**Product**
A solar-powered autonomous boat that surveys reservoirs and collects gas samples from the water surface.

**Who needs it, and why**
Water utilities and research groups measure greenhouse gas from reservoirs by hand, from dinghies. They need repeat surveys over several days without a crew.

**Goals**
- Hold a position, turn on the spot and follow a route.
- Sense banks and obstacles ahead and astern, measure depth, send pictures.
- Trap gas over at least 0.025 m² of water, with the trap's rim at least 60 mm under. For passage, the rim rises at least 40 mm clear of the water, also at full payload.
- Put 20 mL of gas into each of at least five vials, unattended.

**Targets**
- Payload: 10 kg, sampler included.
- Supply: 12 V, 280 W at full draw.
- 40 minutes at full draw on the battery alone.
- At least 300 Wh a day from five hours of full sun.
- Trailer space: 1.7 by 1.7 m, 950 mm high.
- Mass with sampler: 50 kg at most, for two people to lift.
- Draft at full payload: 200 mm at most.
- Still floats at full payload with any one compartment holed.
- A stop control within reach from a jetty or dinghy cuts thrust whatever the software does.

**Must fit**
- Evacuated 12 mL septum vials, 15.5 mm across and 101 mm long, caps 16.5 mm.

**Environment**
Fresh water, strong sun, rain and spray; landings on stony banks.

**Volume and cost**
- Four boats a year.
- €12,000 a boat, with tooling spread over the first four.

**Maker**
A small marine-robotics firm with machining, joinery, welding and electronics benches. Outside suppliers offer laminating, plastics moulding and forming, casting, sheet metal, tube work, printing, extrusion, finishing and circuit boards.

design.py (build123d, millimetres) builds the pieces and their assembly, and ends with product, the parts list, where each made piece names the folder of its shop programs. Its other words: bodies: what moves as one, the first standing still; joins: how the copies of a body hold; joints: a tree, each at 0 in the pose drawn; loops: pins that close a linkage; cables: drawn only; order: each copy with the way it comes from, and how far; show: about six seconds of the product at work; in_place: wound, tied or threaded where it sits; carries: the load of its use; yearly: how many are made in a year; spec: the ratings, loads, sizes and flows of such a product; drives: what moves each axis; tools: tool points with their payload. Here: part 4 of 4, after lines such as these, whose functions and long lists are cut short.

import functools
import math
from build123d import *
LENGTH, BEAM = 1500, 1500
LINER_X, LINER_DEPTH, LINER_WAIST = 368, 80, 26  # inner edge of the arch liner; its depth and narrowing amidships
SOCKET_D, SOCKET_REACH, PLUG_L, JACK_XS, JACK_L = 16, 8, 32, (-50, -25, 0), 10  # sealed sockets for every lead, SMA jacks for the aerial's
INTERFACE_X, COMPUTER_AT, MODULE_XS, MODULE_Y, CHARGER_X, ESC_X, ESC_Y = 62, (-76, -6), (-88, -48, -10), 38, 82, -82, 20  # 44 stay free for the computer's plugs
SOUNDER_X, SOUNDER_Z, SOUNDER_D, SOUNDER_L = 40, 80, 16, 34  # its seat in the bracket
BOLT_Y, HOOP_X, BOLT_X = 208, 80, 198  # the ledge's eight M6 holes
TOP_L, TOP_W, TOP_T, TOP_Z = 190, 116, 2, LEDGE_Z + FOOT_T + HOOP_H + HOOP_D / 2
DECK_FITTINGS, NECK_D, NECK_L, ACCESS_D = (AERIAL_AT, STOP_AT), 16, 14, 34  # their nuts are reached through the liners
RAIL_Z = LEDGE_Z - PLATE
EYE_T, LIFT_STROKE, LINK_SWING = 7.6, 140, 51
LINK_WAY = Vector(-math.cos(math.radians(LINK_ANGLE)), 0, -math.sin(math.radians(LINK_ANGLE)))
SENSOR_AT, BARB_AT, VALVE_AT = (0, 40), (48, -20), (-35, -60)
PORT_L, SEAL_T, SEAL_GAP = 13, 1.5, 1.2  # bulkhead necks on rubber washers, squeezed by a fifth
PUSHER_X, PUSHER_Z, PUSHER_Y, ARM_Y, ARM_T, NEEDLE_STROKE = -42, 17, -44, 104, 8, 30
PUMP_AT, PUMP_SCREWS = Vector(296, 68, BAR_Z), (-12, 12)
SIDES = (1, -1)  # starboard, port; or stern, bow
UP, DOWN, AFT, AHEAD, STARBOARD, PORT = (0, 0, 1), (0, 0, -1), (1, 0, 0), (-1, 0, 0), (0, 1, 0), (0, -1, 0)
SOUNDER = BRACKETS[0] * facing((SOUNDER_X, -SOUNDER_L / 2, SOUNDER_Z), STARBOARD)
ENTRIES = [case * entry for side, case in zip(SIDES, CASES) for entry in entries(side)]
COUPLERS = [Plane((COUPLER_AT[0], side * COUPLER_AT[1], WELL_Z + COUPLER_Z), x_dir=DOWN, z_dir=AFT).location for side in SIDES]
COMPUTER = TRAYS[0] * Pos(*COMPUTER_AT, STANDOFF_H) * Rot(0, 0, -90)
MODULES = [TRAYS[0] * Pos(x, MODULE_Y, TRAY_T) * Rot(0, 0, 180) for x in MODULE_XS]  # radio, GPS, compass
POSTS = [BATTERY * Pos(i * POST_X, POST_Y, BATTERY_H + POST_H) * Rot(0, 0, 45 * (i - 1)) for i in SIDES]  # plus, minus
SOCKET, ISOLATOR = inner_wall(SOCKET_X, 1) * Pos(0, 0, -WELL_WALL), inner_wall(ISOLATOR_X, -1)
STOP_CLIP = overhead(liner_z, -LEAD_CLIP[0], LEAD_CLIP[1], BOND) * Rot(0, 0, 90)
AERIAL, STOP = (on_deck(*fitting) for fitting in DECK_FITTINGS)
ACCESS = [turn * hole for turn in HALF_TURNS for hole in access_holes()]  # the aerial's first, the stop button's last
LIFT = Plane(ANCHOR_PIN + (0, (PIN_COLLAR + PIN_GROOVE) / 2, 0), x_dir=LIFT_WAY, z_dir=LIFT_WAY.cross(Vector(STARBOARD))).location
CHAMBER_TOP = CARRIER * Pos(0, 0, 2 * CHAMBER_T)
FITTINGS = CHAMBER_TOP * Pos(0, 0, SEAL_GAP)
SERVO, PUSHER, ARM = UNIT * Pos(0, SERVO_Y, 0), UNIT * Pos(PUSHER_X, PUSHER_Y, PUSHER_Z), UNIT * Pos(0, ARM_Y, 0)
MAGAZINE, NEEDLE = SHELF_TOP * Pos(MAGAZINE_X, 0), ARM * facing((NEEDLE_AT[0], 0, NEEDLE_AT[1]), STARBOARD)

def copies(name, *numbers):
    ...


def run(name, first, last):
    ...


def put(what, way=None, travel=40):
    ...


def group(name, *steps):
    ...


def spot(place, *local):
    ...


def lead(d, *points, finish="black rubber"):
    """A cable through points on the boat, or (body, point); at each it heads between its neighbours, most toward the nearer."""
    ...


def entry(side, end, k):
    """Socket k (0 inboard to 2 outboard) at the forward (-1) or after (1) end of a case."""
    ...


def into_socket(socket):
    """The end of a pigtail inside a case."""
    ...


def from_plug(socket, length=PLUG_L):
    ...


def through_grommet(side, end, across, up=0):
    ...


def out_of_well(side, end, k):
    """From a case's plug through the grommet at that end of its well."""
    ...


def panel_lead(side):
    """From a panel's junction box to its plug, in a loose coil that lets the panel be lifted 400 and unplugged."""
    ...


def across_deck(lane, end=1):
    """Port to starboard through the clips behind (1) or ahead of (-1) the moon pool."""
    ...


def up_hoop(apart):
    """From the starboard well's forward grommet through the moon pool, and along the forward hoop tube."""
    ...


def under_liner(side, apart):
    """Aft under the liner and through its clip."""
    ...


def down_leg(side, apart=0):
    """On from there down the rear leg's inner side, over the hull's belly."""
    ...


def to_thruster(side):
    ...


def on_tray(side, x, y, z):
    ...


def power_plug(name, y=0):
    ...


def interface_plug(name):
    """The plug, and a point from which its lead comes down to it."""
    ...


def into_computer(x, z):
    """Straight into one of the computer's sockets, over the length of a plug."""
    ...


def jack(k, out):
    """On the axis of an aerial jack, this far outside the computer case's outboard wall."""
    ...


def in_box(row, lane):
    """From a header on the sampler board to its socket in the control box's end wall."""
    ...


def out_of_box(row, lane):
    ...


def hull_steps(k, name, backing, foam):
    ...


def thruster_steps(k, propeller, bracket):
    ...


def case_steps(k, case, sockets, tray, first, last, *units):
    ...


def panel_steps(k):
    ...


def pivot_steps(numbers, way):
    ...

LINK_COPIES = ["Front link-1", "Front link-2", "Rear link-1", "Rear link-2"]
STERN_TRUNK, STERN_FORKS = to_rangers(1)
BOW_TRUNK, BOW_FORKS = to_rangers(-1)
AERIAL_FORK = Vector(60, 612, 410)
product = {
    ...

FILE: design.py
    # the boat is rated for 10 kg under its ledge, the sampler included; the 0.5 kg of further sensors on the chamber is an estimate
    "tools": [{"on": "Chamber top-1", "at": list(CHAMBER_TOP.position), "payload_kg": 0.5}, {"on": "Pool ledge-1", "at": [0, BOLT_Y, RAIL_Z], "payload_kg": 10}],
    "carries": [{"on": ["Starboard rail-1", "Port rail-1"], "newtons": 98}],
    # Rails. Only the battery's and the valve's wires are single cores; each other lead is drawn as its sheath
    #   12 V, 30 A: battery > terminal fuse > isolator > power board J1; the charger feeds it at J4
    #   18 V, 4.6 A: each panel > its own plug > the isolator's second pole > charger
    #   Stop: 12 V logic > J8 > stop button's opening contact > coil of K1 > Q1. The button drops K1 whatever the controller does;
    #       watchdog, remote stop or low voltage drop it through Q1. K1 feeds thrusters and sampler; computer and radios stay on
    #   12 V thrust, 2 x 11 A: K1 > 15 A fuses > J2, J3 > motor controllers > three-core leads > thrusters; throttle from J6, J7
    #   12 V payload, 2 A: K1 > F4 > J5 > link harness > interface board J2 > payload socket
    #   12 V logic, 2 A: 3 A fuse F3 > J5 > link harness > interface board, dome camera (J4) and depth sounder
    #       Payload and logic return by two of the link's seven cores and pins
    #   5 V, 3 A: step-down on the interface board > compass, rangers and computer; the computer's four USB sockets feed and read
    #       USB camera, GPS, mesh radio and wireless LAN. The dome camera's pictures and pan and tilt commands go by its network socket
    #   Sampler, from the six-pin plug: bridges U2, U3 > lift and needle actuators (potentiometer to A0); Q1 > pump;
    #       Q2 > purge valve; its own 5 V, 2 A > drum servo and methane sensor
    "cables": [
        # battery, panels and stop button to the power case
        lead(5, spot(POSTS[0], 24, 0, 5), spot(POSTS[0], 40, 0, 5), (90, -352, 540), spot(ISOLATOR, -20, 0, 72), spot(ISOLATOR, -12, 0, 54), spot(ISOLATOR, -12, 0, 44), finish="red rubber"),
        lead(5, spot(ISOLATOR, 12, 0, 44), spot(ISOLATOR, 12, 0, 60), (160, -415, 480), (90, -440, 470), (-170, -435, 455), (-212, -455, 428), (-195, -484, 414), *[p + (0, 0, 2.5) for p in from_plug(entry(-1, -1, 0))[::-1]], finish="red rubber"),
        lead(5, spot(POSTS[1], 24, 0, 1.5), spot(POSTS[1], 62, 0, 2.5), (-176, -402, 540), (-200, -418, 470), (-212, -452, 416), (-195, -484, 408), *[p - (0, 0, 2.5) for p in from_plug(entry(-1, -1, 0))[::-1]]),
        *[lead(4.5, *panel_lead(side)) for side in SIDES],
        lead(4.5, spot(COUPLERS[0], 0, 0, PLUG_L), (185, 376, 390), (198, 440, 425), (202, 500, 432), *through_grommet(1, 1, 0, 7), *across_deck(0)[::-1], *through_grommet(-1, 1, 0, 7)[::-1],
             (205, -500, 436), (195, -400, 470), spot(ISOLATOR, 3, -13, 62), spot(ISOLATOR, 2, -13, 40)),
        lead(4.5, spot(COUPLERS[1], 0, 0, PLUG_L), (182, -370, 392), (185, -368, 450), spot(ISOLATOR, -3, -13, 62), spot(ISOLATOR, -2, -13, 40)),
        lead(4.5, spot(ISOLATOR, 0, 13, 40), spot(ISOLATOR, 0, 13, 60), (150, -415, 492), (90, -446, 478), (-165, -470, 472), (-205, -520, 445), (-190, -545, 414), *from_plug(entry(-1, -1, 2))[::-1]),
        lead(4, *out_of_well(-1, -1, 1), *across_deck(0, -1)[:-1], (-325, 500, 465), (8 - LINER_X, 560, 408), *[spot(STOP_CLIP, 0, 0, 7) + (x, 0, 0) for x in (14, -14)],
             spot(ACCESS[3], 0, 0, -22) + (30, 0, 0), spot(ACCESS[3], 0, 0, -8), spot(ACCESS[3], 0, 0, 4), spot(STOP, 0, 0, -26)),
        # in the power case
        *[lead(5, power_plug("battery", y), on_tray(-1, 52, y - 20, 34), on_tray(-1, 96, y - 30, 33), *[p - (0, 0.7 * y, 0) for p in into_socket(entry(-1, -1, 0))], finish=core)
          for y, core in ((-3.6, "red rubber"), (3.6, "black rubber"))],
        lead(4.5, on_tray(-1, 96, 26, 18), on_tray(-1, 104, 28, 28), *into_socket(entry(-1, -1, 2))),
        lead(3, power_plug("stop"), on_tray(-1, 28, 32, 38), on_tray(-1, 80, 6, 38), *into_socket(entry(-1, -1, 1))),
        lead(4, on_tray(-1, 60, -2, 23), on_tray(-1, 70, -4, 42), on_tray(-1, 54, 2, 64), on_tray(-1, 28, 8, 46), power_plug("charger")),
        *[lead(5, power_plug(name), on_tray(-1, -21, y + 4, 38), on_tray(-1, -47, y - 14, 68), on_tray(-1, -73, y - 12, 32), on_tray(-1, -62, y, 17)) for name, y in (("starboard", -ESC_Y), ("port", ESC_Y))],
        lead(2.5, power_plug("port throttle"), on_tray(-1, -24, 37, 34), on_tray(-1, -54, 32, 36), on_tray(-1, -62, ESC_Y + 6, 17)),
        lead(2.5, power_plug("starboard throttle"), on_tray(-1, -30, 30, 38), on_tray(-1, -52, -6, 38), on_tray(-1, -62, 6 - ESC_Y, 17)),
        *[lead(5, on_tray(-1, -96, y, 12), on_tray(-1, -104, y + 4, 24), *into_socket(entry(-1, 1, k))) for k, y in ((2, ESC_Y), (1, 8 - ESC_Y))],
        lead(4, power_plug("link"), on_tray(-1, -30, 10, 44), on_tray(-1, -96, -28, 36), *into_socket(entry(-1, 1, 0))),
        # from the cases to thrusters, rangers, sounder, payload and cameras
        lead(6.3, *out_of_well(-1, 1, 2), *to_thruster(-1)),
        lead(6.3, *out_of_well(-1, 1, 1), *across_deck(1)[:-1], (325, 500, 465), *to_thruster(1)),
        lead(5, *out_of_well(-1, 1, 0), *across_deck(-1), *out_of_well(1, 1, 1)[::-1]),
        lead(4, *STERN_TRUNK), *[lead(3, *fork) for fork in STERN_FORKS], lead(4, *BOW_TRUNK), *[lead(3, *fork) for fork in BOW_FORKS],
        lead(4, *out_of_well(1, 1, 2), (300, 555, 412), *down_leg(1, 7), spot(SOUNDER, 0, 0, SOUNDER_L + 22) - (0, 9, 0), spot(SOUNDER, 0, 0, SOUNDER_L + 6)),
        lead(5, *from_plug(ENTRIES[6]), (15, 380, 425), (10, 330, 470), (80, 312, 512), spot(SOCKET, -16, 0, 38), spot(SOCKET, 0, 0, 22), spot(SOCKET, 0, 0, 12)),
        lead(5, *out_of_well(1, -1, 1), *up_hoop(3), (-50, 55, 716), (10, 28, 718), (25, 25, 730), (25, 25, TOP_Z + TOP_T)),  # dome camera: 12 V and two network pairs
        lead(4, *out_of_well(1, -1, 2), *up_hoop(-3), (-66, 56, 720), (-58, 43, 732), (-59, 39, 743), (-66, 28, 748), (-70, 14, 746)),  # USB camera
        # the aerial's three coaxial leads run in one sleeve as far as the well
        lead(6, spot(AERIAL, 0, 0, -NECK_L), spot(ACCESS[0], 0, 0, 4), spot(ACCESS[0], 0, 0, -8), spot(ACCESS[0], 0, 0, -26) - (12, 24, -10), (560, 585, 398), *under_liner(1, -8)[::-1],
             (300, 535, 406), *through_grommet(1, 1, 0, -6.5)[::-1], (205, 535, 402), (170, 595, 405), AERIAL_FORK),
        *[lead(2.8, AERIAL_FORK, jack(k, 34 + 4 * (2 - k)) + (22, 0, 0), jack(k, JACK_L + 10), jack(k, JACK_L)) for k in range(3)],
        # in the computer case
        *[lead(4, *interface_plug(name), *[on_tray(1, *p) for p in way], *into_socket(socket)) for name, socket, *way in (
            ("link", entry(1, 1, 1), (80, 16, 40)), ("stern", entry(1, 1, 0), (102, -32, 32)), ("sounder", entry(1, 1, 2), (102, 32, 32)),
            ("bow", entry(1, -1, 0), (20, -42, 38), (-90, -38, 36)), ("payload", ENTRIES[6], (38, 10, 42), (45, -25, 36)), ("camera", entry(1, -1, 1), (4, 8, 48), (-90, 4, 42)))],
        lead(3, *interface_plug("computer"), on_tray(1, 8, -32, 34), on_tray(1, -60, -31, 32), spot(COMPUTER, 24.5, 6, 10)),
        lead(4, *into_socket(entry(1, -1, 1))[::-1], on_tray(1, -70, 8, 36), on_tray(1, -14, 12, 38), *into_computer(-18, 9)),  # network
        lead(3, *into_socket(entry(1, -1, 2))[::-1], on_tray(1, -70, 0, 46), on_tray(1, -14, -6, 42), *into_computer(0, 13.5)),  # USB camera
        lead(3, spot(MODULES[0], -11.5, 0, 15), on_tray(1, -72, 30, 42), on_tray(1, -16, -20, 46), *into_computer(18, 13.5)),
        lead(3, spot(MODULES[1], -11, 0, 13), on_tray(1, -32, 34, 30), on_tray(1, 2, 8, 33), *into_computer(0, 5.5)),
        lead(2.5, *interface_plug("compass"), on_tray(1, 90, 22, 44), on_tray(1, 14, 36, 40), spot(MODULES[2], -7.5, 0, 24), spot(MODULES[2], -7.5, 0, 11)),
        *[lead(1.8, spot(MODULES[k], 4, -8, high), spot(MODULES[k], 0, -6, high + 14), jack(k, -16), jack(k, -6)) for k, high in enumerate((10, 8))],
        lead(1.8, spot(COMPUTER, 18, 51, 5.5), on_tray(1, -6, -20, 14), on_tray(1, 6, 10, 20), jack(2, -22), jack(2, -6)),
        # sampler
        *[lead(3, *in_box(row, lane)) for row in range(2) for lane in range(3)],
        lead(5, *from_plug(SOCKET), (160, 205, 518), (235, 150, 566), (262, 70, 570), *out_of_box(0, 0)[::-1]),
        # five cores: two for the lift's motor, three for its potentiometer
        lead(4, *out_of_box(0, 1), (273, 80, 574), (230, 175, 574), (80, 182, 572), (-100, 178, 565), ("lift actuator", spot(LIFT, 30, 26, 8)), ("lift actuator", spot(LIFT, 18, 9, 8)), finish="white rubber"),
        lead(4, *out_of_box(1, 0), (250, 60, 520), (150, 70, 490), ("chamber", spot(FITTINGS, SENSOR_AT[0] + 20, SENSOR_AT[1], 55)), ("chamber", spot(FITTINGS, *SENSOR_AT, 22))),
        *[lead(2, *[("chamber", spot(FITTINGS, x + apart, y, z)) for x, y, z in ((SENSOR_AT[0], SENSOR_AT[1] - 5, 21.5), (-15, 0, 42), (VALVE_AT[0], VALVE_AT[1] + 13.5, 35))], finish=core)
          for apart, core in ((-1.5, "red rubber"), (1.5, "black rubber"))],
        lead(3, *out_of_box(1, 1), (278, 46, 538), (274, 25, 526), (256, -100, 526), (240, -135, 540), (230, -156, 548), spot(SERVO, 4, -26.7, 0)),
        lead(3, *out_of_box(1, 2), (291, 46, 538), (286, 25, 524), (256, -105, 500), (190, -124, 498), (162, -100, 540), spot(PUSHER, -4, 6, -7)),
        lead(3, *out_of_box(0, 2), PUMP_AT + (-3, -22, -29), PUMP_AT + (-2, -12, -32)),
        # gas tubes: chamber to pump, pump to needle
        lead(6, ("chamber", spot(FITTINGS, *BARB_AT, 18)), ("chamber", spot(FITTINGS, BARB_AT[0] + 5, BARB_AT[1] + 5, 60)), (130, 90, 500), (280, 112, 525), PUMP_AT + (6, 44, -18), PUMP_AT + (6, 26, -14), finish="clear"),
        lead(6, PUMP_AT + (-6, 26, -14), PUMP_AT + (-18, 46, -14), (225, 124, 552), ("needle carriage", spot(NEEDLE, 0, 0, 44)), ("needle carriage", spot(NEEDLE, 0, 0, 24)), finish="clear"),
    ],
    "order": [
        put("Deck-1"), put(run("Sheer clamp", 1, 2), DOWN, 60), put(run("Coaming", 1, 2), UP, 320), put(run("Well cleat", 1, 4), UP, 80), put(run("Ridge", 1, 2), UP), put("Pool ledge-1", DOWN, 250),
        put(["Starboard well-1", "Port well-1"], UP, 300),
        put([*run("Arch rib", 1, 2), *run("Edge cleat", 1, 2)], DOWN, 300), put(run("Arch liner", 1, 2), DOWN, 250),
        hull_steps(1, "starboard hull", "Backing block-1", "Buoyancy block-1"), put("@starboard hull", DOWN),
        hull_steps(2, "port hull", "Port backing block-1", "Port buoyancy block-1"), put("@port hull", DOWN),
        *[step for k, (name, place) in enumerate((("Aerial-1", AERIAL), ("Stop button-1", STOP)), 1) for step in (put(name, place.z_axis.direction), put(f"Deck nut-{k}", -place.z_axis.direction, 80))],
        *[put(f"Liner grommet-{k}", -hole.z_axis.direction) for k, hole in enumerate(ACCESS, 1)],
        put([*run("Cable clip", 1, 13), *run("Right ranger mount", 1, 2), *run("Left ranger mount", 1, 2)], DOWN),
        put(copies("Ranger", 1, 3), AFT, 30), put(copies("Ranger", 2, 4), AHEAD, 30),
        *thruster_steps(1, "Starboard propeller-1", "Thruster bracket-1"), *thruster_steps(2, "Port propeller-1", "Port thruster bracket-1"), put("Depth sounder-1", DOWN, 60),
        put(run("Grommet", 1, 2), AHEAD), put(run("Grommet", 3, 4), AFT),
        put("Isolator switch-1", ISOLATOR.z_axis.direction), put("Isolator nut-1", -ISOLATOR.z_axis.direction),
        put("Payload socket-1", -SOCKET.z_axis.direction), put("Socket nut-1", SOCKET.z_axis.direction),
        *case_steps(1, "Computer case-1", range(1, 8), "Computer tray-1", 1, 8, "Interface board-1", "Computer-1", "Mesh radio-1", "GPS receiver-1", "Compass-1"),
        *case_steps(2, "Case-1", range(8, 14), "Power tray-1", 9, 12, "Power board-1", "Solar charger-1", *run("Motor controller", 1, 2)),
        put("Battery tray-1", UP, 250), put(run("Strap screw", 1, 2), UP), put(run("Strap washer", 1, 2), DOWN), put(run("Strap nut", 1, 2), DOWN),
        put(run("Battery pad", 1, 2), UP, 250), put("Battery-1", UP, 250), {**put("Battery strap-1"), "in_place": "threaded"},
        put(["Battery fuse-1", "Battery lug-1"], UP), put(["Fuse screw-1", "Lug screw-1"], UP), put(run("Terminal boot", 1, 2), UP),
        *panel_steps(1), *panel_steps(2),

        *[group(f"link {k}", put(strip), put(f"Pivot bush-{k}", (0, (-1) ** (k + 1), 0))) for k, strip in enumerate(LINK_COPIES, 1)],
        group("chamber", put("Chamber wall-1"), put("Chamber collar-1", UP), put("Chamber top-1", UP), put(["Sensor seal-1", *run("Port seal", 1, 2)], UP),
              put(["Methane sensor-1", "Hose barb-1", "Purge valve-1"], UP), put(["Sensor nut-1", *run("Port nut", 1, 2)], DOWN, 200)),
        group("carrier", put("Carrier-1"), put(copies("Pivot bush", 5, 7), PORT), put(copies("Pivot bush", 6, 8), STARBOARD),
              put("@chamber", UP, 240), put(run("Collar screw", 1, 4), UP), put(run("Collar nut", 1, 4), DOWN)),
        group("magazine", put("Magazine side-1"), put(run("Magazine end", 1, 2), AHEAD), put("Magazine side-2", AHEAD), put("Magazine flange-1", DOWN)),
        group("bin", put("Bin floor-1"), put("Bin end-1", STARBOARD), put("Bin end-2", PORT), put("Bin side-1", AFT), put("Bin side-2", AHEAD)),
        group("needle arm", put("Needle arm-1"), put("Needle-1", PORT), put("Needle nut-1", STARBOARD)),
        group("control box", put("Control box-1"), put("Sampler board-1", DOWN, 60), put(run("Short tapping screw", 7, 10), DOWN, 60), put(run("Box socket", 1, 6), STARBOARD),
              *[{"put": run("Box nut", first, first + 2), "path": [[0, -6, 0], [0, 0, -50]]} for first in (1, 4)],
              put("Control gasket-1", DOWN), put("Control lid-1", DOWN), put(run("Long tapping screw", 8, 11), DOWN)),
        group("servo", put(["Servo case-1", "Servo output-1"]), put("Servo horn-1", STARBOARD)),
        group("vial unit", put("Vial housing-1"), put("@servo", PORT), put(run("Short tapping screw", 1, 4), PORT), put("Vial drum-1", STARBOARD, 140), put("Horn screw-1", STARBOARD, 140),
              put("Housing cap-1", STARBOARD), put([*run("Long tapping screw", 1, 2), "Guide pin-1"], STARBOARD),
              put(["Needle motor-1", "Needle tube-1", "Needle rod-1"], AHEAD), put("Long tapping screw-3", AHEAD), put("@needle arm", STARBOARD, 80), put("Arm screw-1", STARBOARD),
              put("@bin", DOWN, 60), {"put": run("Short tapping screw", 5, 6), "path": [[-62, 0, 0], [0, 0, 20], [-40, 0, 0]]},
              put("Shelf-1", UP, 80), put("@magazine", UP, 80), put(run("Long tapping screw", 4, 7), UP),
              put("@control box", DOWN), put(run("Box screw", 1, 2), UP), put(run("Box plug", 1, 6), STARBOARD, 15), put("Gas pump-1", DOWN), put(run("Pump screw", 1, 2), UP)),
        group("frame", put("Crossbar-1"), put(["Starboard rail-1", "Port rail-1"], UP), put(["Front bar-1", "Rear bar-1"], DOWN)),
        group("sampler", put("@frame"), put(run("Pivot lug", 1, 4), DOWN), put("Actuator anchor-1", UP), put(run("Frame screw", 1, 10), UP), put(run("Frame nut", 1, 10), DOWN),
              *[put(f"@link {k}", DOWN) for k in range(1, 5)],
              *pivot_steps((1, 3), PORT), *pivot_steps((2, 4), STARBOARD), put(copies("Pivot nut", 1, 3), STARBOARD, 20), put(copies("Pivot nut", 2, 4), PORT, 20),
              put(run("Axle", 1, 2), LINK_WAY), put("@carrier", DOWN, 100), *pivot_steps((5, 7), STARBOARD), *pivot_steps((6, 8), PORT),
              put(run("Eye pin", 1, 2), STARBOARD, 20), put(run("Eye nut", 1, 2), PORT), put(["Lift motor-1", "Lift tube-1", "Lift rod-1"], STARBOARD, 20), put(run("Eye clip", 1, 2), UP, 20),
              put("@vial unit", UP, 150), put(run("Frame screw", 11, 12), UP), put(run("Frame nut", 11, 12), DOWN)),
        put("@sampler", DOWN, 200), put(run("Payload washer", 1, 4), UP), put(run("Payload bolt", 1, 4), UP), put(run("Payload nut", 1, 4), DOWN), put("Payload plug-1", -SOCKET.z_axis.direction, 20), put("Vial-1", UP, 120),
        group("hoop frame", put("Hoop plate-1"), put(run("Hoop tube", 1, 2), DOWN), put(run("Hoop foot", 1, 4), DOWN)),
        group("hoop", put("@hoop frame"), put(["Camera base-1", "Camera dome-1", "Camera yoke-1", "Camera head-1"], UP), put("USB camera-1", UP),
              put([*run("Camera screw", 1, 3), *run("USB camera screw", 1, 2)], DOWN)),
        put("@hoop", UP, 100), put(run("Hoop washer", 1, 4), DOWN), put(run("Hoop screw", 1, 4), DOWN),
    ],
    "show": [
        {"move": {"starboard propeller": -1080, "port propeller": 1080, "camera pan": 120}, "seconds": 1.2, "steady": True},
        {"move": {"starboard propeller": -1620, "port propeller": 540, "camera pan": -60, "camera tilt": 45}, "seconds": 0.8},
        {"move": {"chamber lift": LIFT_STROKE, "vial feed": 90}, "seconds": 1.5},
        {"move": {"needle": NEEDLE_STROKE}, "seconds": 0.6},
        {"move": {"needle": 0}, "seconds": 0.6},
        {"move": {"vial feed": 180}, "seconds": 0.4},
        {"move": {"chamber lift": 0, "vial feed": 0, "camera pan": 0, "camera tilt": 0}, "seconds": 1.5},
    ],
    "spec": {"size": [LENGTH, BEAM, 850], "grams": 37600, "volts": 12, "watts": 280,
             # the gas path's solid passage; it goes on through both tubes, pump and needle
             "flows": [{"of": "air", "bar": 0.01, "in": list(spot(FITTINGS, *BARB_AT, 1 - PORT_L)), "out": list(spot(FITTINGS, *BARB_AT, 17)), "bore": 2}]},
}
